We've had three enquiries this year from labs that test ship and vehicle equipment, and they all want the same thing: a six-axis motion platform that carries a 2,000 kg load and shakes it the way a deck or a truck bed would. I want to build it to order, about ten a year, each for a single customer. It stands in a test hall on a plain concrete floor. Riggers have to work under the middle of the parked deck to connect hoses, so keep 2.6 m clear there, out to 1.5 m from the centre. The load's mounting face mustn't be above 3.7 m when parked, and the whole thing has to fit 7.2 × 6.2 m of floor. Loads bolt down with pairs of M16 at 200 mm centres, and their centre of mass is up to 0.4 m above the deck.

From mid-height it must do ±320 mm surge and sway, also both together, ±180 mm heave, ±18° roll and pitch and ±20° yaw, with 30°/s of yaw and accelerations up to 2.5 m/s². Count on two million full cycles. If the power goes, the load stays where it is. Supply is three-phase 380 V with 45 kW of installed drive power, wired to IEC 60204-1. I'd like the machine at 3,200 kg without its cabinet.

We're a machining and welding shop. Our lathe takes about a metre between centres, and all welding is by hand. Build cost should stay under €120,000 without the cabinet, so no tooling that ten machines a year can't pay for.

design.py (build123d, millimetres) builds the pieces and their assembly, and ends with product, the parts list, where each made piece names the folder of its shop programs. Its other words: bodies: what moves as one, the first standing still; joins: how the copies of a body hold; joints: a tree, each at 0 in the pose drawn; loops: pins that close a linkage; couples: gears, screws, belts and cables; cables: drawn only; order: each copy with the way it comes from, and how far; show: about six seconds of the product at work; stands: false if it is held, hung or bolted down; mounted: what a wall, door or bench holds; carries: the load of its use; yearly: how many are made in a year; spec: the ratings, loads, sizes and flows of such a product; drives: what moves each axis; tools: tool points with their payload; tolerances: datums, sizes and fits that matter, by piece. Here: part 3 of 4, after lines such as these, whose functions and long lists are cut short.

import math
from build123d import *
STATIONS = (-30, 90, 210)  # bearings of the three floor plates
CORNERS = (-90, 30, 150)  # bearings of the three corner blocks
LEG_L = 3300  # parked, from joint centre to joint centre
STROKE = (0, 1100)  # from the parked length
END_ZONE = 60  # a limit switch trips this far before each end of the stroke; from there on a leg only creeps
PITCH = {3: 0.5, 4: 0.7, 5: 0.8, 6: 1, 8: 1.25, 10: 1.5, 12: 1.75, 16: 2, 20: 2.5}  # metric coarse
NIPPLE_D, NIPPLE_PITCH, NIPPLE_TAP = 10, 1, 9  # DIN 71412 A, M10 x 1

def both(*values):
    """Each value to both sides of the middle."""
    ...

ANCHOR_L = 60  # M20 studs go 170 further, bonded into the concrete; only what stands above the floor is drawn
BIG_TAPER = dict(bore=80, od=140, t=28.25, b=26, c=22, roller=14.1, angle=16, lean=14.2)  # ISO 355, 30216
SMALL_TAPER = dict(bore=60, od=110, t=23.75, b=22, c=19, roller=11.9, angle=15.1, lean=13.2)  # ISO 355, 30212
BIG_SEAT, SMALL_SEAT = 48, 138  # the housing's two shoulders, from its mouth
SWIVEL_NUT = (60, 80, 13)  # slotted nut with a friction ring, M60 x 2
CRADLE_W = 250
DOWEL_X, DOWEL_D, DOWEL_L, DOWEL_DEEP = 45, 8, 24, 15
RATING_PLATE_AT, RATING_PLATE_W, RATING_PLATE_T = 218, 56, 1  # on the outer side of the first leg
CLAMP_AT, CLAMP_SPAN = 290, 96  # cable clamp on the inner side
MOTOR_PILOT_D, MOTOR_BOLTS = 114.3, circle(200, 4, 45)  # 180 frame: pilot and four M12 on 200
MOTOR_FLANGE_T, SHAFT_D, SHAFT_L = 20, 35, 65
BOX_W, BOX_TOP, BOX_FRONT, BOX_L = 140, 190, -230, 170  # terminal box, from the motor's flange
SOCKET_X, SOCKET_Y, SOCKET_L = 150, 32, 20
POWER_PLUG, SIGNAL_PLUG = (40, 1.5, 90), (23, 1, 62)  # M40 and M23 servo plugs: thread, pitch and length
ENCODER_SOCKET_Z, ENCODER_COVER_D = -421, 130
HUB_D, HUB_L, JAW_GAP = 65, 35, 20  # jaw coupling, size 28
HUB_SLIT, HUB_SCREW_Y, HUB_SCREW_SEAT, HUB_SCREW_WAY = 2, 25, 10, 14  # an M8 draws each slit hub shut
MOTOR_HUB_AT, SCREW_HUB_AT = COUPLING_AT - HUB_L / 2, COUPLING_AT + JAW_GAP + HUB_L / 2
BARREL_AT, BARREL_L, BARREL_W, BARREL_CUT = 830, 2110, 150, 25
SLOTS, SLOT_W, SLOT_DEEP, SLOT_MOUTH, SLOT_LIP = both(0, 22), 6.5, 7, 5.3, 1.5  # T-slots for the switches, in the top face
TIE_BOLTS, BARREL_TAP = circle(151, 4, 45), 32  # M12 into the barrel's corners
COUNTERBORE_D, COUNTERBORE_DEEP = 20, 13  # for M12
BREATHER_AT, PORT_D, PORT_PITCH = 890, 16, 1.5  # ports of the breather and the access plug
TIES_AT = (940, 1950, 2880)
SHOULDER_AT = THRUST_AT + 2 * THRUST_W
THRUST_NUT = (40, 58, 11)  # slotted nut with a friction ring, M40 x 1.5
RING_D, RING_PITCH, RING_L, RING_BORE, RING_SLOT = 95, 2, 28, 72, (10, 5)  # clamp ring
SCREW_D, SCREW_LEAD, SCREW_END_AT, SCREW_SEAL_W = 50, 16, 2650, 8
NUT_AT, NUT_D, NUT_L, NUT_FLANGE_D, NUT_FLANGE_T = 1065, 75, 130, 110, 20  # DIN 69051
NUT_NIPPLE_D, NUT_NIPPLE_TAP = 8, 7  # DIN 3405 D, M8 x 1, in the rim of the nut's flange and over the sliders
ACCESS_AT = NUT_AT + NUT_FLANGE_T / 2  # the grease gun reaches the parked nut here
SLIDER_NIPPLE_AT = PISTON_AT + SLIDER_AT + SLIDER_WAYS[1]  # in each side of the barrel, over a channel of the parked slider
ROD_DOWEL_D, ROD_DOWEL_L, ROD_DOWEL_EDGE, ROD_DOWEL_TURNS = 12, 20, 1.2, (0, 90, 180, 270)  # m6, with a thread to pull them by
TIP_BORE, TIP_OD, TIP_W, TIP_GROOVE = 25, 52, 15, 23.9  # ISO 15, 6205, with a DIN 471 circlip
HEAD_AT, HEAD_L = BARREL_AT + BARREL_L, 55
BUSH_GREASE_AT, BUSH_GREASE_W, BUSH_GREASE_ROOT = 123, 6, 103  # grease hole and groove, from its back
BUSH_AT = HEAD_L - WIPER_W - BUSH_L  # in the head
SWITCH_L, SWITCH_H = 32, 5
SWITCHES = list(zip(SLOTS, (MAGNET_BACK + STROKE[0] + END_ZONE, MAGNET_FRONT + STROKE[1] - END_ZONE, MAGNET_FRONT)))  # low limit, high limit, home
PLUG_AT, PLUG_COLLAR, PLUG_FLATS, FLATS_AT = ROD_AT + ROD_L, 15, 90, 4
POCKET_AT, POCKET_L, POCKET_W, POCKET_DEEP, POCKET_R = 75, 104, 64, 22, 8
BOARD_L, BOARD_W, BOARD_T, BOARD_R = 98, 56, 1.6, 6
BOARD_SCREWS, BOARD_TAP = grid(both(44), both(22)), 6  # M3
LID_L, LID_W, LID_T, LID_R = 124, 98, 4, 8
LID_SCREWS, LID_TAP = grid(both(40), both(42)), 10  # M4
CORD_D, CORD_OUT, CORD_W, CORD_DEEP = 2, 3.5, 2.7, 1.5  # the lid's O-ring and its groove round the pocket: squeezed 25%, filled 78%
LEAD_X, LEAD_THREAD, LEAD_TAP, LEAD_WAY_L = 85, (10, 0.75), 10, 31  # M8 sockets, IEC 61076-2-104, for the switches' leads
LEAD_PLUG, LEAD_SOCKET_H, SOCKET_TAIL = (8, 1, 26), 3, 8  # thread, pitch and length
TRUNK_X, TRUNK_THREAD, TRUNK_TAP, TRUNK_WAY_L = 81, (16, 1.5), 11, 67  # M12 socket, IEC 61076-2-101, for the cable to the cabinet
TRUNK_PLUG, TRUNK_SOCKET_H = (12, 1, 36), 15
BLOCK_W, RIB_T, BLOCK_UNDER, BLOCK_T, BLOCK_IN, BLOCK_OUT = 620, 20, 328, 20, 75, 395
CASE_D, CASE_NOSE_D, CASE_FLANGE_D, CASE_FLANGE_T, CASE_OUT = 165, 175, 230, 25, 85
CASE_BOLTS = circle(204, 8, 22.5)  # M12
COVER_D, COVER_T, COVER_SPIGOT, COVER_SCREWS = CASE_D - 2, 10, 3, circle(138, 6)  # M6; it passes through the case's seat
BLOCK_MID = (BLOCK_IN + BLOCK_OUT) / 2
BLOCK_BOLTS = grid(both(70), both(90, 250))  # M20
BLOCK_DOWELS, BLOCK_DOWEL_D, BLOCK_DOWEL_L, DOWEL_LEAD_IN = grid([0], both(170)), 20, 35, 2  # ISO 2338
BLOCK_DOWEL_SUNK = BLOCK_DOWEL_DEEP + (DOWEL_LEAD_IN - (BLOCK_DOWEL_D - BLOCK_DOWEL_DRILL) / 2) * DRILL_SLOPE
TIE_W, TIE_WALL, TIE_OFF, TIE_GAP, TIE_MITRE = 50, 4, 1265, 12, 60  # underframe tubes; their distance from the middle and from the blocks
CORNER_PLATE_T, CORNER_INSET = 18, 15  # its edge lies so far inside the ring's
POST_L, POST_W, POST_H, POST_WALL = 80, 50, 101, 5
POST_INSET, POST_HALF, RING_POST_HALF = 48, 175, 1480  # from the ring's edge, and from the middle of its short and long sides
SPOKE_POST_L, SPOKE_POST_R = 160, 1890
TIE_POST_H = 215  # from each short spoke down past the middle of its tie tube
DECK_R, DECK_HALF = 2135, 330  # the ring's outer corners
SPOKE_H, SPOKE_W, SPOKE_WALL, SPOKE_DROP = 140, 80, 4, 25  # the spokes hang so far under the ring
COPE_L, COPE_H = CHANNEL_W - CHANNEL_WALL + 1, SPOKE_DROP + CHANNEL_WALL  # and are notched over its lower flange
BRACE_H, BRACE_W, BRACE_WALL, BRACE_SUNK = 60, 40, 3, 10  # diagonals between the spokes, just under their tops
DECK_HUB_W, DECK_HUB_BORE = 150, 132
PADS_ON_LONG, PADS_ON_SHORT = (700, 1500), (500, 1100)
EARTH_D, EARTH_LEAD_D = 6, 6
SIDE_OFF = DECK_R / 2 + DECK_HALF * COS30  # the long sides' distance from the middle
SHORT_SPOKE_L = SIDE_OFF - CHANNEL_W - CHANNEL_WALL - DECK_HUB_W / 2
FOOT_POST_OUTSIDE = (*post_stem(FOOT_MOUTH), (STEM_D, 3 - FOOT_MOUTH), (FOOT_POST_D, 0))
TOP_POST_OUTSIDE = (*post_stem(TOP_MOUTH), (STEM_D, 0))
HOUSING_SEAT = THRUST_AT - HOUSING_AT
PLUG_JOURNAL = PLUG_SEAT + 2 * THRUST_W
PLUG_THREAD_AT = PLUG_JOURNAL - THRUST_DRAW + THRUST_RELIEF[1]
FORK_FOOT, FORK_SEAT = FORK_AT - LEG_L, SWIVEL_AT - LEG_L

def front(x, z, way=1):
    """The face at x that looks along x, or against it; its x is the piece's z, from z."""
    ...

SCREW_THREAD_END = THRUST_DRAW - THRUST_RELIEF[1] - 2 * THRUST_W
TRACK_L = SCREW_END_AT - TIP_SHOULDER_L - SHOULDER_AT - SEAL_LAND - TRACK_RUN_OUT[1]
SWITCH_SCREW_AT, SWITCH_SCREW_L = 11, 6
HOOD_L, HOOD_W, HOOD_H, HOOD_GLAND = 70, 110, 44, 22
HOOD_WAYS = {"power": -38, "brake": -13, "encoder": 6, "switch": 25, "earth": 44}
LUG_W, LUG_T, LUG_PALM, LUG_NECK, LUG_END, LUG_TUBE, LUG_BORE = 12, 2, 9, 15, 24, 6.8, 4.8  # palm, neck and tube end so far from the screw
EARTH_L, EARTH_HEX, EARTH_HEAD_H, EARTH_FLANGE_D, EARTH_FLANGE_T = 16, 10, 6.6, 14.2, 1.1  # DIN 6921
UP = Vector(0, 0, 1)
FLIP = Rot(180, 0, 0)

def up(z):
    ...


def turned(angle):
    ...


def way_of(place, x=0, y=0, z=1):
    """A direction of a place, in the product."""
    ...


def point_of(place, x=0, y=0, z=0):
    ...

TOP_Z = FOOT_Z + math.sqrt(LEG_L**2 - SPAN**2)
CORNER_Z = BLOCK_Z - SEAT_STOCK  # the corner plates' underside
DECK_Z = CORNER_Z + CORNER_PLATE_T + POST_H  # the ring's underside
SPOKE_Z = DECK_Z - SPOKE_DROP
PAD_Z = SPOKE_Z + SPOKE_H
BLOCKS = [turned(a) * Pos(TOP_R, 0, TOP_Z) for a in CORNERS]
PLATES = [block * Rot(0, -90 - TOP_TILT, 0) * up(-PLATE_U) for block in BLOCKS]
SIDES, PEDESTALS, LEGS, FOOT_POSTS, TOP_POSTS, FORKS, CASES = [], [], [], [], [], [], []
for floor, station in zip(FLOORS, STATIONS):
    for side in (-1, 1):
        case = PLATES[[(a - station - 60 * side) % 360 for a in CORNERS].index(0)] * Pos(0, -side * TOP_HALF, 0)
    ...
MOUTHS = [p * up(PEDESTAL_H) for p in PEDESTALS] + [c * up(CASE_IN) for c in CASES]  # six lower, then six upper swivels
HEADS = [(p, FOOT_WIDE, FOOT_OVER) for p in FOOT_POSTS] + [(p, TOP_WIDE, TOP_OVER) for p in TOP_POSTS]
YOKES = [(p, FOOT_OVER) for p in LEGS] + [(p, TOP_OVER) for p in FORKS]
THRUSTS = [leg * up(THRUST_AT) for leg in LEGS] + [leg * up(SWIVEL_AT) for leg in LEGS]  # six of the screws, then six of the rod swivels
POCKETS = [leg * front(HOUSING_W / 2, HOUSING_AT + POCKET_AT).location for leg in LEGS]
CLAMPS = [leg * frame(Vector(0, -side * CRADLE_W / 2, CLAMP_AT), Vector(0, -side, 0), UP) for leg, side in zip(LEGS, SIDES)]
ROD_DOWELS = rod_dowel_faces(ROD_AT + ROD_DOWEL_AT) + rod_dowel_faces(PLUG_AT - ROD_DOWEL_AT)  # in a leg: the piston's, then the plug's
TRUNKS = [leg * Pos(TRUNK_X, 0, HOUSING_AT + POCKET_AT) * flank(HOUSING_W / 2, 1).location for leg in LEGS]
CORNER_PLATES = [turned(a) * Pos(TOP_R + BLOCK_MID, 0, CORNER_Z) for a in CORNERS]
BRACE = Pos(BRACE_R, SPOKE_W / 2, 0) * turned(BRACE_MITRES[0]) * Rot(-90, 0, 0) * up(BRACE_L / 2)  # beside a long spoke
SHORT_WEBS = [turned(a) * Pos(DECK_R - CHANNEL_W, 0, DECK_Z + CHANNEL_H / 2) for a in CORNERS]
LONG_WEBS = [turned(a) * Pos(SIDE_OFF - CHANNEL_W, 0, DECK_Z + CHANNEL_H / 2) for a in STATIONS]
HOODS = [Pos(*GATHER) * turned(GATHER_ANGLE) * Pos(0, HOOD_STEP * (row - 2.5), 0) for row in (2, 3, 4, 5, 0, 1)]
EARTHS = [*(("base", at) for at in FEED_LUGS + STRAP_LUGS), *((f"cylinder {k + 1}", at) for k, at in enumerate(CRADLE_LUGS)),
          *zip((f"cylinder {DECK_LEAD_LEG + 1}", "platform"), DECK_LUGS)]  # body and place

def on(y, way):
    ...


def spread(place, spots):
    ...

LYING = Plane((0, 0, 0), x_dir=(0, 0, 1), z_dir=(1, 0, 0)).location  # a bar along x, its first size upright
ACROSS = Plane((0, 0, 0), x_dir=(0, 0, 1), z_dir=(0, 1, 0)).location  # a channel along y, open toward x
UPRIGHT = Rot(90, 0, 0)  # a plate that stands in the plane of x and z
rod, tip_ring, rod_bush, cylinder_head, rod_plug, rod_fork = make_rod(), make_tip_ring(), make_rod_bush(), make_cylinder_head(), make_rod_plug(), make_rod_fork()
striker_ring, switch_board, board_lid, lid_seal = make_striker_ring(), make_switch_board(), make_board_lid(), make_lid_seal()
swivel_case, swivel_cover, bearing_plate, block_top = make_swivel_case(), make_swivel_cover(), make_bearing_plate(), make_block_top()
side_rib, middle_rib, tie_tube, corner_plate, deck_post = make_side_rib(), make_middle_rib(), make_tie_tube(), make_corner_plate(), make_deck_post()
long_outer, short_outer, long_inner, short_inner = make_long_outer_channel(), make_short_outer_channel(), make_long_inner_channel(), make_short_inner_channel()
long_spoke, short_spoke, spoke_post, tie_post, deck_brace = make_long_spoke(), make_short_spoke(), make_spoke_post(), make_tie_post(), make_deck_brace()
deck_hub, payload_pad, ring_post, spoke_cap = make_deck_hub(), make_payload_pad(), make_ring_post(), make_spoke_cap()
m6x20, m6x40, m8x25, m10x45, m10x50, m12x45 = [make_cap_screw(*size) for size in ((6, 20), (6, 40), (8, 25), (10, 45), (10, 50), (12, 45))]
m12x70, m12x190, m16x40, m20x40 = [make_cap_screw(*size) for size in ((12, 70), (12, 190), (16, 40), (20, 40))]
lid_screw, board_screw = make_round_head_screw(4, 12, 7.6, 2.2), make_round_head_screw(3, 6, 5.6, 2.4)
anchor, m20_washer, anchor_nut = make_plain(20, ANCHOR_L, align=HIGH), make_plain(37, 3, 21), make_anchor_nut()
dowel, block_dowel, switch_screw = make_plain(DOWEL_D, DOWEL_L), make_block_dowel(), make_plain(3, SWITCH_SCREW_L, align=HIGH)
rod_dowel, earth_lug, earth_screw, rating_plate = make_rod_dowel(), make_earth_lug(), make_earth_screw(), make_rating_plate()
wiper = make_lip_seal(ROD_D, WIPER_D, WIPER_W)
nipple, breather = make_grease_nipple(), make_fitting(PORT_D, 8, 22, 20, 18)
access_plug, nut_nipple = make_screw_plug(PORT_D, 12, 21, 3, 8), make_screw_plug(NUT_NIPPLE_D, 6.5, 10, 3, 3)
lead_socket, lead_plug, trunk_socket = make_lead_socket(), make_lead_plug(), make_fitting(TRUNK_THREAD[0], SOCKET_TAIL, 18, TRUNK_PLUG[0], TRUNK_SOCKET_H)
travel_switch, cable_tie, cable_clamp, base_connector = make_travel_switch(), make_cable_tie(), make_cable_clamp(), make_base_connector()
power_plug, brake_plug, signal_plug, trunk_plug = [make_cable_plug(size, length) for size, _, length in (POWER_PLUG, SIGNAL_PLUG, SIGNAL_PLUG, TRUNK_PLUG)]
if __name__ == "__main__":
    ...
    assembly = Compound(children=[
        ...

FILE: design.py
        *[leg * front(-BARREL_W / 2, ACCESS_AT, -1).location * access_plug for leg in LEGS],  # Access plug
        *[leg * up(SLIDER_NIPPLE_AT) * on(way * BARREL_W / 2, way) * nut_nipple for leg in LEGS for way in (1, -1)],  # Slider nipple
        *[leg * Pos(BARREL_W / 2 - SLOT_LIP, y, z) * travel_switch for leg in LEGS for y, z in SWITCHES],  # Travel switch
        *[leg * Pos(0, y, z) * front(BARREL_W / 2 - SLOT_DEEP + SWITCH_SCREW_L, SWITCH_SCREW_AT).location * switch_screw for leg in LEGS for y, z in SWITCHES],  # Switch screw
        *[leg * up(z) * cable_tie for leg in LEGS for z in TIES_AT],  # Cable tie
        *[leg * up(HEAD_AT) * cylinder_head for leg in LEGS],  # Cylinder head
        *[leg * up(HEAD_AT + BUSH_AT) * rod_bush for leg in LEGS],  # Rod bush
        *[leg * front(-BARREL_W / 2, HEAD_AT + BUSH_AT + BUSH_GREASE_AT, -1).location * nipple for leg in LEGS],  # Head nipple
        *[leg * up(HEAD_AT + HEAD_L) * FLIP * wiper for leg in LEGS],  # Rod wiper
        *[at * m12x70 for leg in LEGS for at in spread(leg * up(HEAD_AT + HEAD_L - COUNTERBORE_DEEP), TIE_BOLTS)],  # Head screw
        *[leg * up(PLUG_AT) * rod_plug for leg in LEGS],  # Rod plug
        *[at * rod_fork for at in FORKS],  # Rod fork
        *[p * up(-POCKET_DEEP) * switch_board for p in POCKETS],  # Switch board

        *[at * board_screw for p in POCKETS for at in spread(p * up(BOARD_T - POCKET_DEEP), BOARD_SCREWS)],  # Board screw
        *[p * up(CORD_D / 2 - CORD_DEEP) * lid_seal for p in POCKETS],  # Lid seal
        *[p * board_lid for p in POCKETS],  # Board lid
        *[at * lid_screw for p in POCKETS for at in spread(p * up(LID_T), LID_SCREWS)],  # Lid screw
        *[leg * Pos(LEAD_X, y, BARREL_AT) * lead_socket for leg in LEGS for y in SLOTS],  # Lead socket
        *[leg * Pos(LEAD_X, y, BARREL_AT + LEAD_SOCKET_H) * lead_plug for leg in LEGS for y in SLOTS],  # Lead plug
        *[at * trunk_socket for at in TRUNKS],  # Switch cable socket
        *[at * up(TRUNK_SOCKET_H) * trunk_plug for at in TRUNKS],  # Switch cable plug
        *[at * base_connector for at in HOODS],  # Base connector
        *[at * swivel_case for at in CASES],  # Swivel case
        *[at * m12x45 for c in CASES for at in spread(c * up(CASE_FLANGE_T), CASE_BOLTS)],  # Case screw
        *[c * up(-CASE_OUT) * FLIP * swivel_cover for c in CASES],  # Swivel cover
        *[at * m6x20 for c in CASES for at in spread(c * up(-CASE_OUT - COVER_T) * FLIP, COVER_SCREWS)],  # Cover screw
        *[c * up(-CASE_OUT - COVER_T) * FLIP * nipple for c in CASES],  # Cover nipple
        *[at * bearing_plate for at in PLATES],  # Bearing plate
        *[b * Pos(0, y, 0) * UPRIGHT * side_rib for b in BLOCKS for y in both((BLOCK_W - RIB_T) / 2)],  # Side rib
        *[b * UPRIGHT * middle_rib for b in BLOCKS],  # Middle rib
        *[b * Pos(BLOCK_MID, 0, BLOCK_UNDER) * block_top for b in BLOCKS],  # Block top
        *[at * block_dowel for b in BLOCKS for at in spread(b * Pos(BLOCK_MID, 0, BLOCK_UNDER + BLOCK_T - BLOCK_DOWEL_SUNK), BLOCK_DOWELS)],  # Block dowel
        *[turned(a) * Pos(TIE_OFF, 0, CORNER_Z - TIE_W / 2) * UPRIGHT * tie_tube for a in STATIONS],  # Tie tube
        *[turned(a) * Pos(TIE_OFF - (TIE_W + POST_W) / 2, 0, SPOKE_Z - TIE_POST_H) * turned(90) * tie_post for a in STATIONS],  # Tie post
        *[at * corner_plate for at in CORNER_PLATES],  # Corner plate
        *[at * m20_washer for p in CORNER_PLATES for at in spread(p * up(CORNER_PLATE_T), BLOCK_BOLTS)],  # Deck washer
        *[at * m20x40 for p in CORNER_PLATES for at in spread(p * up(CORNER_PLATE_T + 3), BLOCK_BOLTS)],  # Deck screw, thread lock
        *[turned(a) * Pos(DECK_R - POST_INSET, y, DECK_Z - POST_H) * turned(90) * deck_post for a in CORNERS for y in both(POST_HALF)],  # Deck post
        *[turned(a + 60 * way) * Pos(SIDE_OFF - POST_INSET, -way * RING_POST_HALF, DECK_Z - POST_H) * turned(90) * ring_post for a in CORNERS for way in (-1, 1)],  # Ring post
        *[turned(a) * Pos(SPOKE_POST_R, 0, DECK_Z - POST_H) * spoke_post for a in CORNERS],  # Spoke post
        *[at * ACROSS * short_outer for at in SHORT_WEBS],  # Short outer channel
        *[at * turned(180) * ACROSS * short_inner for at in SHORT_WEBS],  # Short inner channel
        *[at * ACROSS * long_outer for at in LONG_WEBS],  # Long outer channel
        *[at * turned(180) * ACROSS * long_inner for at in LONG_WEBS],  # Long inner channel
        *[turned(a) * Pos(DECK_HUB_W / 2, 0, SPOKE_Z + SPOKE_H / 2) * LYING * long_spoke for a in CORNERS],  # Long spoke
        *[turned(a) * Pos(DECK_HUB_W / 2, 0, SPOKE_Z + SPOKE_H / 2) * LYING * short_spoke for a in STATIONS],  # Short spoke
        *[turned(a) * Pos(DECK_HUB_W / 2 + SHORT_SPOKE_L - COPE_L, 0, DECK_Z) * spoke_cap for a in STATIONS],  # Spoke cap
        *[turned(a) * up(PAD_Z - BRACE_SUNK - BRACE_H / 2) * side * BRACE * deck_brace for a in CORNERS for side in (FLIP, up(0))],  # Deck brace
        up(SPOKE_Z) * deck_hub,  # Deck hub-1
        *[turned(a) * Pos(r, 0, PAD_Z) * payload_pad for angles, radii in ((CORNERS, PADS_ON_LONG), (STATIONS, PADS_ON_SHORT)) for a in angles for r in radii],  # Payload pad
        *[at * earth_lug for _, at in EARTHS],  # Earth lug
        *[at * up(LUG_T) * earth_screw for _, at in EARTHS],  # Earth screw
        LEGS[0] * up(RATING_PLATE_AT) * on(-CRADLE_W / 2, -1) * rating_plate,  # Rating plate-1
    ])


# ---------------------------------------------------------------- what each piece is
S355, C45, CRMO, ALU, BLACK = "structural steel S355", "steel C45", "alloy steel 42CrMo4", "aluminium 6061-T6", "#202124 paint"
ANODISED = "#202124 anodised"


def thread(male, d, pitch, start, end):
    """Start and end are points, or heights on the piece's z axis."""
    start, end = [p if isinstance(p, tuple) else (0, 0, p) for p in (start, end)]
    return {"male": male, "d": d, "pitch": pitch, "from": start, "to": end}


def made(material, finish, *threads):
    return {"material": material, "finish": finish, **({"threads": threads} if threads else {})}


def bought(name, material, finish, grams, *threads, **more):
    return {"bought": name, "grams": grams, **made(material, finish, *threads), **more}


def screw(size):
    return {"bought": size, "finish": "blackened steel"}


def nut_thread(outside):
    return thread(True, SWIVEL_NUT[0], 2, outside[0], outside[1][1])


MADE = {
    "Floor plate": made(S355, "#55575a paint"),
    "Pedestal": made("ductile iron", BLACK),
    "Foot post": made(CRMO, "blackened steel", nut_thread(FOOT_POST_OUTSIDE)),
    "Top post": made(CRMO, "blackened steel", nut_thread(TOP_POST_OUTSIDE)),
    "Foot pin": made("bearing steel 100Cr6", "blackened steel"),
    "Top pin": made("bearing steel 100Cr6", "blackened steel"),
    "Pin cover": made(S355, BLACK),
    "Thrust washer": made("phosphor bronze", "bronze"),
    "Tail ear": made(S355, BLACK),
    "Tail plate": made(S355, BLACK),
    "Cradle side": made(S355, BLACK),
    "Motor plate": made(ALU, ANODISED),
    "Bearing housing": made(ALU, ANODISED, thread(False, RING_D, RING_PITCH, HOUSING_SEAT - 25, HOUSING_SEAT - 3)),
    "Clamp ring": made(C45, "blackened steel", thread(True, RING_D, RING_PITCH, 0, RING_L - 3)),
    "Piston": made("aluminium 7075-T6", "aluminium"),
    "Striker ring": made("aluminium 7075-T6", "aluminium"),
    "Slider": made("acetal (POM)", "white plastic"),
    "Tip ring": made("acetal (POM)", "white plastic"),
    "Rod": made(C45, "chrome"),
    "Barrel": made("aluminium 6063-T6", ANODISED),
    "Cylinder head": made(ALU, ANODISED),
    "Rod bush": made("phosphor bronze", "bronze"),
    "Rod plug": made(CRMO, "zinc steel", thread(True, THRUST_NUT[0], 1.5, PLUG_THREAD_AT, PLUG_JOURNAL + 15)),
    "Rod fork": made(CRMO, BLACK, thread(False, RING_D, RING_PITCH, FORK_FOOT, FORK_SEAT - 3)),
    "Switch board": made("FR4", "green"),
    "Board lid": made("aluminium 5052-H32", ANODISED),
    "Swivel case": made("ductile iron", BLACK),
    "Swivel cover": made(ALU, ANODISED),
    **{name: made(S355, BLACK) for name in (
        "Bearing plate", "Side rib", "Middle rib", "Block top", "Tie tube", "Corner plate", "Deck post", "Spoke post", "Short outer channel",
        "Short inner channel", "Long outer channel", "Long inner channel", "Long spoke", "Short spoke", "Deck hub", "Payload pad", "Tie post", "Deck brace", "Ring post",
        "Spoke cap")},
}

RATED_NM, PEAK_NM, BRAKE_NM, SCREW_RPM = 48, 96, 120, 2600  # the screw whirls at 3,900 rpm when parked, and later at any other stroke
MOTOR = (f"AC servo motor 380 V 7.5 kW, 180 frame, {RATED_NM} N m rated at 1500 rpm, {PEAK_NM} N m peak, 3000 rpm at most, "
         f"with 24 V twin-disc holding brake {BRAKE_NM} N m and 23-bit multi-turn absolute encoder, on sockets of 6 and 12 pins")
BALL_SCREW = f"ball screw and nut {SCREW_D} x {SCREW_LEAD}, thread {TRACK_L} long, with a ground seal land, 73 kN"
COUPLING = "backlash-free jaw coupling size 28, slit steel clamping hubs, bores 35 with keyways, 160 N m"
BIG, SMALL = "taper roller bearing 30216, 80 x 140 x 28.25", "taper roller bearing 30212, 60 x 110 x 23.75"
NEEDLE, THRUST = "drawn cup needle bearing HK4020, 40 x 47 x 20", "sealed angular contact ball bearing 7308 2RZ, 40 x 90 x 23"
TIP = "sealed deep groove ball bearing 6205 2RS, 25 x 52 x 15"
RACE = ("bearing steel 100Cr6", "ground steel")
NIPPLE = bought("grease nipple M10x1, DIN 71412 A, straight", "zinc steel", "zinc steel", 6.1, thread(True, NIPPLE_D, NIPPLE_PITCH, -5.5, 0))
FLUSH_NIPPLE = bought("flush grease nipple M8x1, DIN 3405 D", "zinc steel", "zinc steel", 3.5, thread(True, NUT_NIPPLE_D, NIPPLE_PITCH, -6.5, 0))
M40_NUT = bought("self-locking bearing nut FU08, M40 x 1.5, 58 x 11", "steel", "steel", 105, thread(False, THRUST_NUT[0], 1.5, 0, THRUST_NUT[2]))
SEAL50 = bought("rotary shaft seal 50 x 72 x 8, type AS, nbr", "rubber NBR", "black rubber", 37)
SOCKETS = [thread(True, *plug[:2], (SOCKET_X, y, BOX_FRONT + SOCKET_L - 10), (SOCKET_X, y, BOX_FRONT + SOCKET_L)) for y, plug in ((SOCKET_Y, POWER_PLUG), (-SOCKET_Y, SIGNAL_PLUG))]
SOCKETS += [thread(True, *SIGNAL_PLUG[:2], (ENCODER_COVER_D / 2 + SOCKET_L - 10, 0, ENCODER_SOCKET_Z), (ENCODER_COVER_D / 2 + SOCKET_L, 0, ENCODER_SOCKET_Z))]
BOUGHT = {
    "Anchor stud": {"bought": f"ROD M20x{ANCHOR_L}", "finish": "blackened steel"},
    "Anchor washer": screw("ISO7089 M20"),
    "Anchor nut": screw("ISO4032 M20"),
    "Pedestal screw": screw("ISO4762 M16x40"),
    "Pin screw": screw("ISO4762 M6x20"),
    "Slider screw": screw("ISO4762 M6x20"),
    "Cover screw": screw("ISO4762 M6x20"),
    "Clamp screw": screw("ISO4762 M6x40"),
    "Cradle screw": screw("ISO4762 M10x45"),
    "Nut screw": screw("ISO4762 M10x50"),
    "Motor screw": screw("ISO4762 M12x45"),
    "Case screw": screw("ISO4762 M12x45"),
    "Head screw": screw("ISO4762 M12x70"),
    "Tie screw": screw("ISO4762 M12x190"),
    "Deck screw, thread lock": screw("ISO4762 M20x40"),
    "Deck washer": screw("ISO7089 M20"),
    "Hub screw": screw("ISO4762 M8x25"),
    "Switch screw": screw(f"ISO4026 M3x{SWITCH_SCREW_L}"),
    "Lid screw": screw("ISO7380 M4x12"),
    "Board screw": {"bought": "ISO7045 M3x6"},
    "Cradle dowel": {"bought": f"ISO2338 {DOWEL_D}x{DOWEL_L}"},
    "Block dowel": {"bought": f"ISO2338 {BLOCK_DOWEL_D}x{BLOCK_DOWEL_L}"},
    "Rod dowel": bought(f"hardened dowel pin {ROD_DOWEL_D} m6 x {ROD_DOWEL_L} with an M6 pulling thread, ISO 8735", *RACE, 16),
    "Earth screw": bought("hex flange bolt M6 x 16, class 8.8, zinc plated, DIN 6921", "steel, class 8.8", "zinc steel", 8, thread(True, EARTH_D, PITCH[EARTH_D], -LUG_T, -EARTH_L)),
    "Earth lug": bought("bare ring terminal 10 mm2, M6, long palm", "copper, tinned", "tin", 4),
    "Rating plate": bought("self-adhesive aluminium rating plate 56 x 56 x 1", "aluminium", "aluminium", 8),
    "Pedestal nipple": NIPPLE, "Pin nipple": NIPPLE, "Head nipple": NIPPLE, "Cover nipple": NIPPLE,
    "Nut nipple": FLUSH_NIPPLE, "Slider nipple": FLUSH_NIPPLE,
    "Access plug": bought("screw plug DIN 908 M16 x 1.5", "steel", "blackened steel", 24, thread(True, PORT_D, PORT_PITCH, -12, 0)),
    "Lid seal": bought("O-ring 107 x 2, NBR 70", "rubber NBR", "black rubber", 1.3),
    "Sealing cap": bought("end sealing cap 110 x 12, NBR on steel", "rubber NBR", "black rubber", 110),
    "Swivel seal": bought("rotary shaft seal 110 x 140 x 12, type AS, nbr", "rubber NBR", "black rubber", 130),
    "Large bearing outer ring": bought(BIG, *RACE, 528),
    "Large bearing inner ring": bought(BIG, *RACE, 1072),
    "Small bearing outer ring": bought(SMALL, *RACE, 310),
    "Small bearing inner ring": bought(SMALL, *RACE, 590),
    "Swivel lock nut": bought("self-locking bearing nut FU12, M60 x 2, 80 x 13", "steel", "steel", 210, thread(False, SWIVEL_NUT[0], 2, 0, SWIVEL_NUT[2])),
    "Needle bearing cup": bought(NEEDLE, "case-hardened sheet steel", "bright steel", 28.05),
    "Needle bearing needles": bought(NEEDLE, "bearing steel 100Cr6 needles in a steel cage", "bright steel", 22.95),
    "Cable clamp": bought("split cable clamp for 7, 16, 8 and 8 mm, polypropylene", "PP", "black plastic", 50),
    "Servo motor": bought(MOTOR, "aluminium", "black paint", 13500, *SOCKETS),
    "Motor stator": bought(MOTOR, "copper", "copper", 17000),
    "Motor rotor": bought(MOTOR, "steel", "steel", 13000),
    "Motor brake": bought(MOTOR, "steel", "zinc steel", 5500),
    "Motor encoder": bought(MOTOR, "aluminium", "blue plastic", 150),
    "Power plug": bought("M40 servo power plug, keyed, 630 V 70 A", "zinc", "nickel", 400, thread(False, *POWER_PLUG[:2], -10, 0)),
    "Brake plug": bought("M23 servo signal plug, 6 pins, keyed, 160 V 7 A", "zinc", "nickel", 130, thread(False, *SIGNAL_PLUG[:2], -10, 0)),
    "Signal plug": bought("M23 servo signal plug, 12 pins, keyed, 160 V 7 A", "zinc", "nickel", 130, thread(False, *SIGNAL_PLUG[:2], -10, 0)),
    "Shaft key": bought("parallel key DIN6885 A 10 x 8 x 28", C45, "steel", 16),
    "Coupling hub": bought(COUPLING, C45, "blackened steel", 620, thread(False, 8, 1.25, (HUB_SLIT / 2, -HUB_SCREW_Y, -HUB_L / 2), (20, -HUB_SCREW_Y, -HUB_L / 2))),
    "Coupling spider": bought("polyurethane spider for a jaw coupling, size 28, 98 Shore A", "TPU", "red plastic", 35),
    "Thrust bearing outer ring": bought(THRUST, *RACE, 290),
    "Thrust bearing inner ring": bought(THRUST, *RACE, 340),
    "Screw lock nut": M40_NUT, "Rod lock nut": M40_NUT, "Screw seal": SEAL50, "Fork seal": SEAL50,
    "Ball screw": bought(BALL_SCREW, "bearing steel 100Cr6", "bright steel", 26700, thread(True, THRUST_NUT[0], 1.5, SCREW_HUB_AT + HUB_L / 2 - SHOULDER_AT, SCREW_THREAD_END)),
    "Ball nut": bought(BALL_SCREW, "bearing steel 100Cr6", "grey steel", 3100,
                       thread(False, NUT_NIPPLE_D, NIPPLE_PITCH, (-NUT_FLANGE_D / 2, 0, ACCESS_AT - NUT_AT), (NUT_NIPPLE_TAP - NUT_FLANGE_D / 2, 0, ACCESS_AT - NUT_AT))),
    "Guide band": bought("filled PTFE piston guide band 120 x 117 x 25, split", "PTFE", "brown plastic", 42, flexible=True),
    "Magnet band": bought("flexible neodymium magnet band 52 x 4, 130 long, for cylinder switches", "rubber", "dark grey rubber", 142),
    "Rear buffer": bought("polyurethane buffer tube 100 x 56 x 160, 95 Shore A", "TPU", "yellow plastic", 1030),
    "Front buffer": bought("polyurethane buffer tube 115 x 100.2 x 320, 70 Shore D", "TPU", "yellow plastic", 960),
    "Tip bearing inner ring": bought(TIP, *RACE, 62),
    "Tip bearing outer ring": bought(TIP, *RACE, 66),
    "Tip circlip": bought("shaft circlip DIN 471 25 x 1.2, groove 23.9 x 1.3", "spring steel", "blackened spring steel", 2, flexible=True),
    "Tip ring circlip": bought("bore circlip DIN 472 52 x 2, groove 55 x 2.15", "spring steel", "blackened spring steel", 8, flexible=True),
    "Breather": bought("sintered bronze breather filter M16 x 1.5", "brass", "brass", 35, thread(True, PORT_D, PORT_PITCH, -8, 0)),
    "Travel switch": bought("magnetic cylinder limit switch 24 V PNP, slides into a 6.5 mm T-slot", "PA6", "light grey plastic", 8,
                            thread(False, 3, 0.5, (0, 0, SWITCH_SCREW_AT), (-SWITCH_H, 0, SWITCH_SCREW_AT))),
    "Cable tie": bought("cable tie 7.6 x 650 with a second loop, nylon", "PA6", "grey plastic", 8, flexible=True),
    "Rod wiper": bought("rod wiper seal 100 x 114 x 8, polyurethane in a steel case", "TPU", "black rubber", 45),
    "Lead socket": bought("M8 panel socket, 3 pins, keyed, 60 V 3 A, thread M10 x 0.75, with leads to a JST PH plug", "brass", "nickel", 6,
                          thread(True, *LEAD_THREAD, -SOCKET_TAIL, 0), thread(False, *LEAD_PLUG[:2], LEAD_SOCKET_H, LEAD_SOCKET_H - 7)),
    "Lead plug": bought("M8 sensor plug, 3 pins, keyed, 60 V 3 A", "brass", "nickel", 6, thread(True, *LEAD_PLUG[:2], -6.5, 0)),
    "Switch cable socket": bought("M12 panel socket, 5 pins, keyed, 60 V 4 A, thread M16 x 1.5, with leads to a JST PH plug", "brass", "nickel", 21,
                                  thread(True, *TRUNK_THREAD, -SOCKET_TAIL, 0), thread(True, *TRUNK_PLUG[:2], TRUNK_SOCKET_H - 10, TRUNK_SOCKET_H)),
    "Switch cable plug": bought("M12 sensor plug, 5 pins, keyed, 60 V 4 A", "brass", "nickel", 23, thread(False, *TRUNK_PLUG[:2], -10, 0)),
    "Base connector": bought("modular heavy-duty connector plug, 4 x 70 A 690 V, earth and 22 signal contacts, IP65", "aluminium", "dark grey paint", 520),
}

# ---------------------------------------------------------------- copies
# copies of a piece in each leg, swivel, plate or corner, where that is more than one
EACH = {"Anchor stud": 8, "Anchor washer": 8, "Anchor nut": 8, "Pedestal screw": 12, "Needle bearing cup": 2, "Needle bearing needles": 2, "Thrust washer": 2,
        "Pin screw": 8, "Tail ear": 2, "Cradle side": 2, "Cradle screw": 6, "Cradle dowel": 2, "Clamp screw": 2, "Motor screw": 4,
        "Shaft key": 2, "Coupling hub": 2, "Hub screw": 2, "Tie screw": 4, "Thrust bearing outer ring": 2, "Thrust bearing inner ring": 2,
        "Nut screw": 8, "Guide band": 2, "Slider": 2, "Slider screw": 2, "Travel switch": 3, "Switch screw": 3, "Cable tie": 3, "Head screw": 4, "Board screw": 4,
        "Lid screw": 4, "Lead socket": 3, "Lead plug": 3, "Case screw": 8, "Cover screw": 6, "Side rib": 2, "Block dowel": 2, "Deck screw, thread lock": 8,
        "Deck washer": 8, "Deck post": 2, "Ring post": 2, "Deck brace": 2, "Payload pad": 2, "Rod dowel": 8, "Slider nipple": 2}
SIX, THREE, TOP = range(6), range(3), 6  # what both ends of a leg have is counted from TOP at the upper end


def of(k, *pieces):
    """The copies of these pieces in unit k."""
    return [f"{piece}-{k * EACH.get(piece, 1) + n + 1}" for piece in pieces for n in range(EACH.get(piece, 1))]


def one(k, piece, n=0):
    return of(k, piece)[n]


def all_of(units, *pieces):
    return [copy for k in units for copy in of(k, *pieces)]


ON_POST = ("Large bearing inner ring", "Small bearing inner ring", "Swivel lock nut", "Needle bearing cup", "Thrust washer")
ON_YOKE = ("Needle bearing needles", "Pin cover", "Pin screw", "Pin nipple")
# The swivels' seals sit with the lip outward, so that spent grease escapes
IN_CASE = ("Swivel seal", "Large bearing outer ring", "Small bearing outer ring")
BODIES = {"base": all_of(THREE, "Floor plate")}
for k in SIX:
    BODIES[f"foot {k + 1}"] = of(k, "Foot post", *ON_POST)
    BODIES[f"cylinder {k + 1}"] = of(
        k, "Barrel", "Foot pin", *ON_YOKE, "Tail ear", "Tail plate", "Cradle side", "Motor plate", "Cradle screw", "Cradle dowel", "Cable clamp", "Clamp screw",
        "Servo motor", "Motor stator", "Motor brake", "Motor encoder", "Motor screw", "Power plug", "Brake plug", "Signal plug", "Bearing housing", "Tie screw", "Thrust bearing outer ring",
        "Clamp ring", "Screw seal", "Rear buffer", "Breather", "Access plug", "Travel switch", "Switch screw", "Cable tie", "Cylinder head", "Rod bush", "Rod wiper", "Head screw",
        "Head nipple", "Slider nipple", "Switch board", "Board screw", "Lid seal", "Board lid", "Lid screw", "Lead socket", "Lead plug", "Switch cable socket", "Switch cable plug")
    BODIES[f"screw {k + 1}"] = of(k, "Ball screw", "Motor rotor", "Shaft key", "Coupling hub", "Hub screw", "Coupling spider", "Thrust bearing inner ring",
                                  "Screw lock nut", "Tip bearing inner ring", "Tip circlip")
    BODIES[f"tip {k + 1}"] = of(k, "Tip ring", "Tip bearing outer ring", "Tip ring circlip")
    BODIES[f"rod {k + 1}"] = of(k, "Rod", "Ball nut", "Striker ring", "Nut screw", "Nut nipple", "Piston", "Guide band", "Magnet band", "Slider", "Slider screw", "Front buffer", "Rod plug",
                                "Rod dowel", "Rod lock nut") + of(TOP + k, "Thrust bearing inner ring")
    BODIES[f"fork {k + 1}"] = of(k, "Rod fork", "Top pin", "Fork seal") + of(TOP + k, *ON_YOKE, "Thrust bearing outer ring", "Clamp ring")
    BODIES[f"head {k + 1}"] = of(k, "Top post") + of(TOP + k, *ON_POST)
BODIES["platform"] = ["Deck hub-1", *all_of(THREE, "Bearing plate", "Side rib", "Middle rib", "Block top", "Tie tube", "Corner plate", "Deck screw, thread lock", "Deck post", "Spoke post",
                                            "Short outer channel", "Short inner channel", "Long outer channel", "Long inner channel", "Long spoke", "Short spoke",
                                            "Spoke cap", "Deck brace", "Tie post", "Ring post", "Block dowel", "Deck washer"),
                      *all_of(SIX, "Payload pad", "Swivel case", "Case screw", "Swivel cover", "Cover screw", "Cover nipple"), *all_of(range(TOP, 12), *IN_CASE)]
BODIES["cylinder 1"] += ["Rating plate-1"]
for n, (body, _) in enumerate(EARTHS):
    BODIES[body] += of(n, "Earth lug", "Earth screw")


# ---------------------------------------------------------------- joins
def joined(how, holder, copies):
    return [[copy, holder, how] for copy in copies]


# Seals, caps and the m6 dowels of cradles and blocks come oversize for their seats, and are drawn at their nominal sizes
# The steel screws, the clamp rings and the rod's dowels are set with medium thread lock; only the earth screws go in dry
JOINS = joined("glue", one(0, "Cradle side"), ["Rating plate-1"])
for k in SIX:
    for end, case, stem in ((k, "Pedestal", "Foot post"), (TOP + k, "Swivel case", "Top post")):
        JOINS += joined("press", one(k, case), of(end, *IN_CASE))
        JOINS += joined("press", one(k, stem), of(end, "Large bearing inner ring", "Small bearing inner ring", "Needle bearing cup"))
        JOINS += joined("glue", one(k, stem), of(end, "Thrust washer"))  # retaining compound
    JOINS += joined("press", one(k, "Pedestal"), of(k, "Sealing cap"))
    JOINS += joined("weld", one(k, "Tail plate"), of(k, "Tail ear", "Cradle side"))  # MAG fillets
    JOINS += [[dowel, side, "press"] for dowel, side in zip(of(k, "Cradle dowel"), of(k, "Cradle side"))]
    JOINS += joined("press", one(k, "Bearing housing"), of(k, "Screw seal", "Thrust bearing outer ring"))
    JOINS += joined("glue", one(k, "Bearing housing"), of(k, "Rear buffer"))
    JOINS += joined("press", one(k, "Rod fork"), of(TOP + k, "Thrust bearing outer ring"))
    JOINS += joined("press", one(TOP + k, "Clamp ring"), of(k, "Fork seal"))
    JOINS += joined("press", one(k, "Cylinder head"), of(k, "Rod bush", "Rod wiper"))
    JOINS += joined("press", one(k, "Tip ring"), of(k, "Tip bearing outer ring"))
    JOINS += joined("press", one(k, "Rod"), of(k, "Rod dowel"))
    JOINS += joined("press", one(k, "Piston"), of(k, "Rod dowel")[:4]) + joined("press", one(k, "Rod plug"), of(k, "Rod dowel")[4:])
    JOINS += joined("glue", one(k, "Piston"), of(k, "Magnet band", "Front buffer"))
    JOINS += joined("snap", one(k, "Ball screw"), of(k, "Tip circlip"))
    JOINS += joined("snap", one(k, "Tip ring"), of(k, "Tip ring circlip"))
    JOINS += joined("press", one(k, "Ball screw"), of(k, "Thrust bearing inner ring", "Tip bearing inner ring"))
    JOINS += joined("press", one(k, "Rod plug"), of(TOP + k, "Thrust bearing inner ring"))
    JOINS += [[hub, shaft, "clamp"] for hub, shaft in zip(of(k, "Coupling hub"), of(k, "Motor rotor", "Ball screw"))]
    JOINS += joined("tie", one(k, "Barrel"), of(k, "Cable tie"))
for c in THREE:  # MAG fillets and butts; station c lies between corners c and c + 1
    JOINS += joined("weld", one(c, "Block top"), of(c, "Side rib", "Middle rib"))
    JOINS += joined("press", one(c, "Block top"), of(c, "Block dowel"))
    JOINS += joined("weld", one(c, "Bearing plate"), of(c, "Side rib", "Middle rib"))
    JOINS += joined("weld", one(c, "Corner plate"), of(c, "Deck post", "Ring post", "Spoke post", "Tie tube") + of((c - 1) % 3, "Tie tube"))
    JOINS += joined("weld", one(c, "Short inner channel"), of(c, "Deck post", "Long spoke", "Short outer channel", "Long inner channel") + of((c - 1) % 3, "Long inner channel"))
    JOINS += joined("weld", one(c, "Short outer channel"), of(c, "Deck post", "Long outer channel") + of((c - 1) % 3, "Long outer channel"))
    ring_posts = [one(c, "Ring post", 1), one((c + 1) % 3, "Ring post")]
    JOINS += joined("weld", one(c, "Long inner channel"), ring_posts + of(c, "Short spoke", "Long outer channel"))
    JOINS += joined("weld", one(c, "Long outer channel"), ring_posts)
    JOINS += joined("weld", "Deck hub-1", of(c, "Long spoke", "Short spoke"))
    JOINS += joined("weld", one(c, "Long spoke"), of(c, "Payload pad", "Spoke post", "Deck brace"))
    JOINS += joined("weld", one(c, "Short spoke"), of(3 + c, "Payload pad") + [one(c, "Tie post"), one(c, "Deck brace", 1), one((c + 1) % 3, "Deck brace")])
    JOINS += joined("weld", one(c, "Spoke cap"), of(c, "Short spoke", "Long inner channel"))
    JOINS += joined("weld", one(c, "Tie tube"), of(c, "Tie post"))

# ---------------------------------------------------------------- axes
# The passive joints need no stops: all 64 mixtures of end strokes, with the buffers crushed, stay inside these angles from the
# parked pose, and none is singular. Metal meets at 80 (swivel), 42 down (foot pin) and 57 (top pin).
FOOT_SWING, FOOT_TIP, TOP_SWING = (-45, 45), (-25, 35), (-55, 55)
SCREW_GAIN = 2 * math.pi * 0.9 / (SCREW_LEAD / 1000)  # newtons of thrust for each N m at the motor
# With the full payload 0.5 m over the pads a leg bears 15 kN at rest within STROKE_SPREAD, against 17 kN rated. After a fault of the controller it bears
# 20 kN at the worst mixture of end strokes and 34 kN with the buffers crushed as well; the brake holds 47 kN.
TOP_SPEED, CREEP_SPEED = SCREW_RPM * SCREW_LEAD // 60, 100
SWIVEL_BEARINGS = (BIG_TAPER["c"] / 2 - BIG_SEAT, -SMALL_TAPER["c"] / 2 - SMALL_SEAT)  # each closes the loop of its leg
JOINTS, LOOPS, COUPLES, DRIVES = [], [], [], []


def joint(name, on_body, moves, place, axis, span=None, kind="hinge"):
    return {"name": name, "type": kind, "on": on_body, "moves": moves, "at": place.position, "axis": way_of(place, *axis), **({"range": span} if span else {})}


for k in SIX:
    n, along, across = k + 1, (0, 0, 1), (0, 1, 0)
    JOINTS += [joint(f"foot swivel {n}", "base", f"foot {n}", FOOT_POSTS[k], along, FOOT_SWING),
               joint(f"foot pin {n}", f"foot {n}", f"cylinder {n}", LEGS[k], across, FOOT_TIP),
               joint(f"stroke {n}", f"cylinder {n}", f"rod {n}", LEGS[k] * up(HEAD_AT), along, STROKE, "slide"),
               joint(f"screw {n}", f"cylinder {n}", f"screw {n}", THRUSTS[k], along),
               joint(f"tip bearing {n}", f"screw {n}", f"tip {n}", LEGS[k] * up(SCREW_END_AT + TIP_W / 2), along),
               joint(f"rod swivel {n}", f"rod {n}", f"fork {n}", THRUSTS[TOP + k], along),
               joint(f"top pin {n}", f"fork {n}", f"head {n}", FORKS[k], across, TOP_SWING)]
    if k == 0:
        JOINTS += [joint("top swivel 1", "head 1", "platform", TOP_POSTS[k], along)]
    else:
        LOOPS += [{"between": [f"head {n}", "platform"], "at": point_of(MOUTHS[TOP + k], 0, 0, z), "axis": way_of(TOP_POSTS[k])} for z in SWIVEL_BEARINGS]
    COUPLES += [{"follows": f"screw {n}", "drive": f"stroke {n}", "ratio": -360 / SCREW_LEAD, "between": of(k, "Ball screw", "Ball nut"), "unit": True}]
    DRIVES += [{"joint": f"stroke {n}", "by": of(k, "Servo motor", "Motor rotor"), "rated": int(RATED_NM * SCREW_GAIN), "peak": int(PEAK_NM * SCREW_GAIN),
                "speed": TOP_SPEED, "brake": True}]

NEUTRAL = 700  # the working height above the parked one
MOTION_CENTRE = TOP_Z


def pose(x=0, y=0, z=0, roll=0, pitch=0, yaw=0):
    """The six strokes for a pose of the platform, from its working height."""
    move = Pos(x, y, MOTION_CENTRE + NEUTRAL + z) * Rot(roll, pitch, yaw) * up(-MOTION_CENTRE)
    return {f"stroke {k + 1}": round(((move * FORKS[k]).position - LEGS[k].position).length - LEG_L, 1) for k in SIX}


PARKED = pose(z=-NEUTRAL)
POSES = [pose(z=208), pose(yaw=-24), pose(x=378, y=361), pose(pitch=20), pose(roll=20), dict.fromkeys(PARKED, STROKE[0] + END_ZONE)]
SHOW = [{"move": end, "seconds": math.ceil(10 * max(abs(end[leg] - start[leg]) for leg in end) / TOP_SPEED) / 10} for start, end in zip([PARKED, *POSES], POSES)]
SHOW += [{"move": PARKED, "seconds": END_ZONE / CREEP_SPEED, "steady": True}]


# ---------------------------------------------------------------- order of assembly
def put(copies, place=None, way=(0, 0, 1), travel=100):
    """Copies that come in along a direction of a place."""
    step = {"put": copies if isinstance(copies, list) else [copies]}
    return step | {"from": way_of(place, *way), "travel": travel} if place else step


def wound(copies):
    return {"put": copies, "in_place": "wound"}


def group(name, *steps):
    return {"group": name, "steps": list(steps)}


AHEAD, BACK, LEFT, RIGHT, ABOVE, BELOW = (0, 0, 1), (0, 0, -1), (0, 1, 0), (0, -1, 0), (1, 0, 0), (-1, 0, 0)
HERE = Pos(0, 0, 0)


def swivel_steps(end, case, stem):
    """Bearings, seal and post go into a pedestal or case."""
    head, mouth = HEADS[end][0], MOUTHS[end]
    cups, rollers, washers = of(end, "Needle bearing cup"), of(end, "Needle bearing needles"), of(end, "Thrust washer")
    return [group(f"post {end + 1}", put(stem), put([cups[0], rollers[0]], head, LEFT, 50), put([cups[1], rollers[1]], head, RIGHT, 50),
                  put(washers[0], head, LEFT, 30), put(washers[1], head, RIGHT, 30)),
            put(case), put(of(end, "Large bearing outer ring", "Large bearing inner ring"), mouth, AHEAD, 60), put(of(end, "Swivel seal"), mouth, AHEAD, 30),
            put(f"@post {end + 1}", mouth, AHEAD, 200), put(of(end, "Small bearing outer ring", "Small bearing inner ring"), mouth, BACK, 80),
            put(of(end, "Swivel lock nut"), mouth, BACK, 60)]


def pin_steps(end, copy):
    yoke, screws = YOKES[end][0], of(end, "Pin screw")
    return [put(copy, yoke, LEFT, YOKES[end][1] + 10), put(screws[:4], yoke, LEFT, 30), put(of(end, "Pin nipple"), yoke, LEFT, 15),
            put(of(end, "Pin cover"), yoke, RIGHT, 20), put(screws[4:], yoke, RIGHT, 30)]


def thrust_steps(end, way):
    pairs = list(zip(of(end, "Thrust bearing outer ring"), of(end, "Thrust bearing inner ring")))
    return [put(list(pair), THRUSTS[end], way, 190) for pair in pairs[::way[2]]]

def cylinder_steps(k):
    leg, n = LEGS[k], k + 1
    sliders, slider_screws, keys, hubs, hub_screws = [of(k, piece) for piece in ("Slider", "Slider screw", "Shaft key", "Coupling hub", "Hub screw")]
    dowels = [put(copy, leg * face, AHEAD, 30) for copy, face in zip(of(k, "Rod dowel"), ROD_DOWELS)]
    return [
        group(f"cradle {n}", put(of(k, "Tail plate")), put(of(k, "Tail ear"), leg, BACK), put(of(k, "Cradle side"), leg, AHEAD), put(of(k, "Cradle dowel"), leg, AHEAD, 30)),
        group(f"piston {n}", put(of(k, "Piston")), wound(of(k, "Guide band")), put(of(k, "Magnet band"), leg, ABOVE, 30),
              put(sliders[0], leg, LEFT, 30), put(slider_screws[0], leg, LEFT, 30), put(sliders[1], leg, RIGHT, 30), put(slider_screws[1], leg, RIGHT, 30)),
        group(f"tip support {n}", put(of(k, "Tip ring")), put(of(k, "Tip bearing outer ring", "Tip bearing inner ring"), leg, BACK, 30),
              put(of(k, "Tip ring circlip"), leg, BACK, 15)),
        group(f"housing {n}", put(of(k, "Bearing housing")), put(of(k, "Screw seal"), leg, BACK, 200), put(of(k, "Rear buffer"), leg, AHEAD, 30),
              put(of(k, "Lead socket"), leg, AHEAD, 60)),
        group(f"motor {n}", put(of(k, "Servo motor", "Motor stator", "Motor rotor", "Motor brake", "Motor encoder")), put(keys[0], leg, ABOVE, 20),
              put(hubs[0], leg, AHEAD, 50), put(hub_screws[0], leg, BELOW, 50), put(of(k, "Coupling spider"), leg, AHEAD, 30)),
        group(f"cylinder head {n}", put(of(k, "Cylinder head")), put(of(k, "Rod bush"), leg, AHEAD, 170), put(of(k, "Head nipple"), leg, BELOW, 15)),
        group(f"fork ring {n}", put(of(TOP + k, "Clamp ring")), put(of(k, "Fork seal"), leg, BACK, 30)),
        group(f"rod end {n}", put(of(k, "Rod plug")), put(f"@fork ring {n}", leg, AHEAD), *thrust_steps(TOP + k, AHEAD), put(of(k, "Rod lock nut"), leg, AHEAD, 30),
              put(of(k, "Rod fork"), leg, AHEAD)),
        put(of(k, "Ball screw", "Ball nut")), put(of(k, "Nut nipple"), leg, BELOW, 15), put(f"@piston {n}", leg, AHEAD, 1700),
        put(of(k, "Striker ring"), leg, BACK, 340), put(of(k, "Nut screw"), leg, BACK, 70),
        put(f"@tip support {n}", leg, AHEAD, 30), put(of(k, "Tip circlip"), leg, AHEAD, 15), put(of(k, "Rod"), leg, AHEAD, 1400), *dowels[:4],
        put(of(k, "Front buffer"), leg, AHEAD, 1700),
        put(f"@housing {n}", leg, BACK, 310), *thrust_steps(k, BACK), put(of(k, "Clamp ring"), leg, BACK, 140), put(of(k, "Screw lock nut"), leg, BACK, 140),
        {"put": [keys[1]], "path": [way_of(leg, 8, 0, 0), way_of(leg, 0, 0, -130)]}, put(hubs[1], leg, BACK, 130), put(hub_screws[1], leg, BELOW, 110),
        put(of(k, "Barrel"), leg, AHEAD, 2300), put(of(k, "Motor plate"), leg, BACK, 30), put(of(k, "Tie screw"), leg, BACK, 200),
        put(f"@cylinder head {n}", leg, AHEAD, 450), put(of(k, "Head screw"), leg, AHEAD, 80),
        put(of(k, "Rod wiper"), leg, AHEAD, 90),  # over a thin fitting cone that covers the rod's edge and its dowel holes, and is drawn off again
        put(of(k, "Travel switch"), leg, AHEAD, 1900), put(of(k, "Switch screw"), leg, ABOVE, 20), put(f"@rod end {n}", leg, AHEAD, 70), *dowels[4:],
        put(f"@cradle {n}", leg, BACK, 30), put(of(k, "Cradle screw"), leg, AHEAD, 50),
        {"put": [f"@motor {n}"], "path": [way_of(leg, 0, 0, -SHAFT_L - JAW_GAP - 3), way_of(leg, CRADLE_W, 0, 0)]},
        *[{"put": [screw], "path": [way_of(leg, 0, 0, -50), way_of(leg, math.copysign(CRADLE_W / 2, x), 0, 0)]} for screw, (x, _) in zip(of(k, "Motor screw"), MOTOR_BOLTS)],
        put(of(k, "Breather", "Access plug"), leg, BELOW, 20), wound(of(k, "Cable tie")), put(of(k, "Lead plug"), leg, AHEAD, 15),
        put(one(k, "Slider nipple"), leg, LEFT, 15), put(one(k, "Slider nipple", 1), leg, RIGHT, 15),
        put(of(k, "Switch cable socket"), leg, LEFT, 20), put(of(k, "Switch cable plug"), leg, LEFT, 20),
        put(of(k, "Switch board"), leg, ABOVE, 40), put(of(k, "Board screw"), leg, ABOVE, 40), put(of(k, "Lid seal"), leg, ABOVE, 20), put(of(k, "Board lid"), leg, ABOVE, 20),
        put(of(k, "Lid screw"), leg, ABOVE, 20), put(of(k, "Power plug", "Brake plug"), leg, AHEAD, 20), put(of(k, "Signal plug"), leg, ABOVE, 20),
        put(of(k, "Cable clamp"), CLAMPS[k], AHEAD, 20), put(of(k, "Clamp screw"), CLAMPS[k], AHEAD, 50)]


def corner_steps(c):
    """The block is welded; then the swivels of its two legs go in."""
    steps = [put(of(c, "Block top")), put(of(c, "Middle rib"), HERE, BACK), put(of(c, "Bearing plate"), PLATES[c], AHEAD),
             put(one(c, "Side rib"), BLOCKS[c], RIGHT), put(one(c, "Side rib", 1), BLOCKS[c], LEFT), put(of(c, "Block dowel"), HERE, AHEAD, 40)]
    for k in corner_legs(c):
        steps += [group(f"upper swivel {k + 1}", *swivel_steps(TOP + k, of(k, "Swivel case"), of(k, "Top post")), put(of(k, "Swivel cover"), CASES[k], BACK, 20),
                        put(of(k, "Cover screw"), CASES[k], BACK, 30), put(of(k, "Cover nipple"), CASES[k], BACK, 15)),
                  put(f"@upper swivel {k + 1}", CASES[k], AHEAD, 130), put(of(k, "Case screw"), CASES[k], AHEAD, 50)]
    return steps


def corner_legs(c):
    return (2 * c - 1) % 6, 2 * c


def deck_steps():
    outward = [[turned(a) for a in angles] for angles in (CORNERS, STATIONS)]
    steps = [put("Deck hub-1")]
    for short, long in (("Long spoke", "Short spoke"), ("Short inner channel", "Long inner channel"), ("Short outer channel", "Long outer channel")):
        steps += [put(of(c, piece), outward[side][c], ABOVE) for side, piece in enumerate((short, long)) for c in THREE]
    steps += [put(all_of(THREE, "Spoke cap"), HERE, BACK)]
    return steps + [put(all_of(THREE, "Deck brace"), HERE), put(all_of(SIX, "Payload pad"), HERE), put(all_of(THREE, "Deck post", "Ring post", "Spoke post"), HERE, BACK),
                    put(all_of(THREE, "Corner plate"), HERE, BACK), put(all_of(THREE, "Tie tube"), HERE, BACK), put(all_of(THREE, "Tie post"), HERE, BACK, 200)]


# Props hold the legs and corner blocks until then, and the studs are bonded in before the plates come
ORDER = [put(all_of(THREE, "Floor plate")), put(all_of(THREE, "Anchor stud"), HERE, AHEAD, ANCHOR_L), put(all_of(THREE, "Anchor washer"), HERE, AHEAD, 60),
         put(all_of(THREE, "Anchor nut"), HERE, AHEAD, 60)]
for k in SIX:
    ORDER += [group(f"lower swivel {k + 1}", *swivel_steps(k, of(k, "Pedestal"), of(k, "Foot post")), put(of(k, "Sealing cap"), HERE, BACK, 30),
                    put(of(k, "Pedestal nipple"), PEDESTALS[k], BELOW, 15)),
              put(f"@lower swivel {k + 1}", HERE), put(of(k, "Pedestal screw"), HERE, AHEAD, 50)]
for k in SIX:
    ORDER += [group(f"leg {k + 1}", *cylinder_steps(k)), put(f"@leg {k + 1}", LEGS[k], AHEAD, 150), *pin_steps(k, of(k, "Foot pin"))]
for c in THREE:
    ORDER += [group(f"corner block {c + 1}", *corner_steps(c)), put(f"@corner block {c + 1}", PLATES[c], BACK, 180)]
    ORDER += [step for k in corner_legs(c) for step in pin_steps(TOP + k, of(k, "Top pin"))]
ORDER += [group("deck", *deck_steps()), put("@deck", HERE), put(all_of(THREE, "Deck washer"), HERE, AHEAD, 20),
          put(all_of(THREE, "Deck screw, thread lock"), HERE, AHEAD, 50), put(all_of(SIX, "Base connector"), HERE), put("Rating plate-1", LEGS[0], RIGHT, 20)]
ORDER += [put(of(n, piece), at, AHEAD, 25) for n, (_, at) in enumerate(EARTHS) for piece in ("Earth lug", "Earth screw")]

# ---------------------------------------------------------------- cables
# The cabinet stands by itself; each leg ends in one base connector. Supply rails:
#   380 V three-phase, 100 A, through the isolator, filter and two contactors to six 7.5 kW servo drives, each with a 32 A breaker and a braking resistor.
#   24 V DC, 20 A, from the cabinet's power supply, for the brakes (1.5 A each, fused at 2 A) and the switch boards (0.1 A each, with their own fuses).
#   5 V DC, 0.3 A, from each drive, for its encoder, with a 3.6 V cell that keeps the turn count.
# For each leg:
#   motor: its drive's U, V and W; 26 A rated, 52 A peak; power cable 4 x 4 mm2, shielded, to the M40 plug. Its fourth core earths the
#   base connector's hood and the motor's frame, and through that the cylinder.
#   earth: a lead of 10 mm2 from the cabinet's earth bar to the floor plate, and a strap from there to the cradle. One more goes from a cradle to the deck,
#   so that no bearing lies in the path of a fault.
#   brake: its drive's brake output, through the safety relay; brake cable 2 x 1 mm2 to the M23 plug with 6 pins, which does not fit the encoder's socket.
#   encoder: its drive's serial encoder input; encoder cable, three shielded pairs, to the M23 plug with 12 pins.
#   low limit and high limit (normally closed) and home switch: three leads in the barrel's slots, by M8 plugs to the switch board, and on by an
#   M12 plug and the switch cable, 5 x 0.34 mm2, to the drive's safety inputs. If a leg runs on past an open limit at more than the creep speed,
#   all six drives lose their torque within 25 ms and the brakes close within 80 ms; at top speed the buffer is 108 ms away.
# The stop button on the cabinet opens a two-channel safety relay: all six drives halt, the brakes close, and the torque is cut.
# Each leg's cables hang down from its clamp and lie loose up to the first of these places, so that the leg lifts them and drags nothing.
# All stay outside the riggers' circle, 1,500 from the middle, and leave the way in between legs 2 and 3 free.
FLOOR_WAYS = [[(900, -1640), (0, -1790), (-720, -1617), (-1310, -1180), (-1668, -607)],
              [(1290, -1130), (663, -1489), (0, -1630), (-663, -1489), (-1211, -1091), (-1532, -557)],
              [(-230, 1680), (-929, 1327), (-1400, 810), (-1790, 370)], [(-1080, 1570), (-1900, 540)],
              [(-2000, -750), (-2340, -390)], [(-1600, -1120), (-1930, -560)]]
DECK_LEAD_SAG = 950  # between the barrel's top cable tie and the corner block the deck's lead hangs in a bight, 1.5 m longer than the gap


def along_leg(k, *points):
    """Points of a cable on cylinder k: a place and a direction in the leg's own axes."""
    return [[f"cylinder {k + 1}", point_of(LEGS[k], *at), way_of(LEGS[k], *way).normalized()] for at, way in points]


def over_floor(k, kind, diameter):
    """From the slack loop under a leg, side by side over the floor, to its connector."""
    hood = HOODS[k]
    under = point_of(LEGS[k], -400, -SIDES[k] * CRADLE_W / 2, CLAMP_AT)
    line = [Vector(under.X, under.Y), *(Vector(*p) for p in FLOOR_WAYS[k]), point_of(hood, 300, 0, 0), hood.position]
    points = []
    for before, at, after in zip(line, line[1:], line[2:]):
        way = ((after - at).normalized() + (at - before).normalized()).normalized()
        points += [["base", at + way.cross(UP) * HOOD_WAYS[kind] + UP * (diameter / 2 + 1), way]]
    return points + [["base", point_of(hood, HOOD_L / 2 + HOOD_GLAND, HOOD_WAYS[kind], HOOD_H / 2), way_of(hood, *BELOW)]]


def cable(diameter, points):
    return {"d": diameter, "finish": "black rubber", "through": points}


def at_lug(body, lug, way=ABOVE, beyond=0, rise=0):
    """A point of an earth lead, at its lug or beyond it; it leaves the lug, or with BELOW comes to it."""
    return [[body, point_of(lug, LUG_END + beyond, 0, LUG_TUBE / 2 + rise), way_of(lug, *way).normalized()]]


CABLES = []
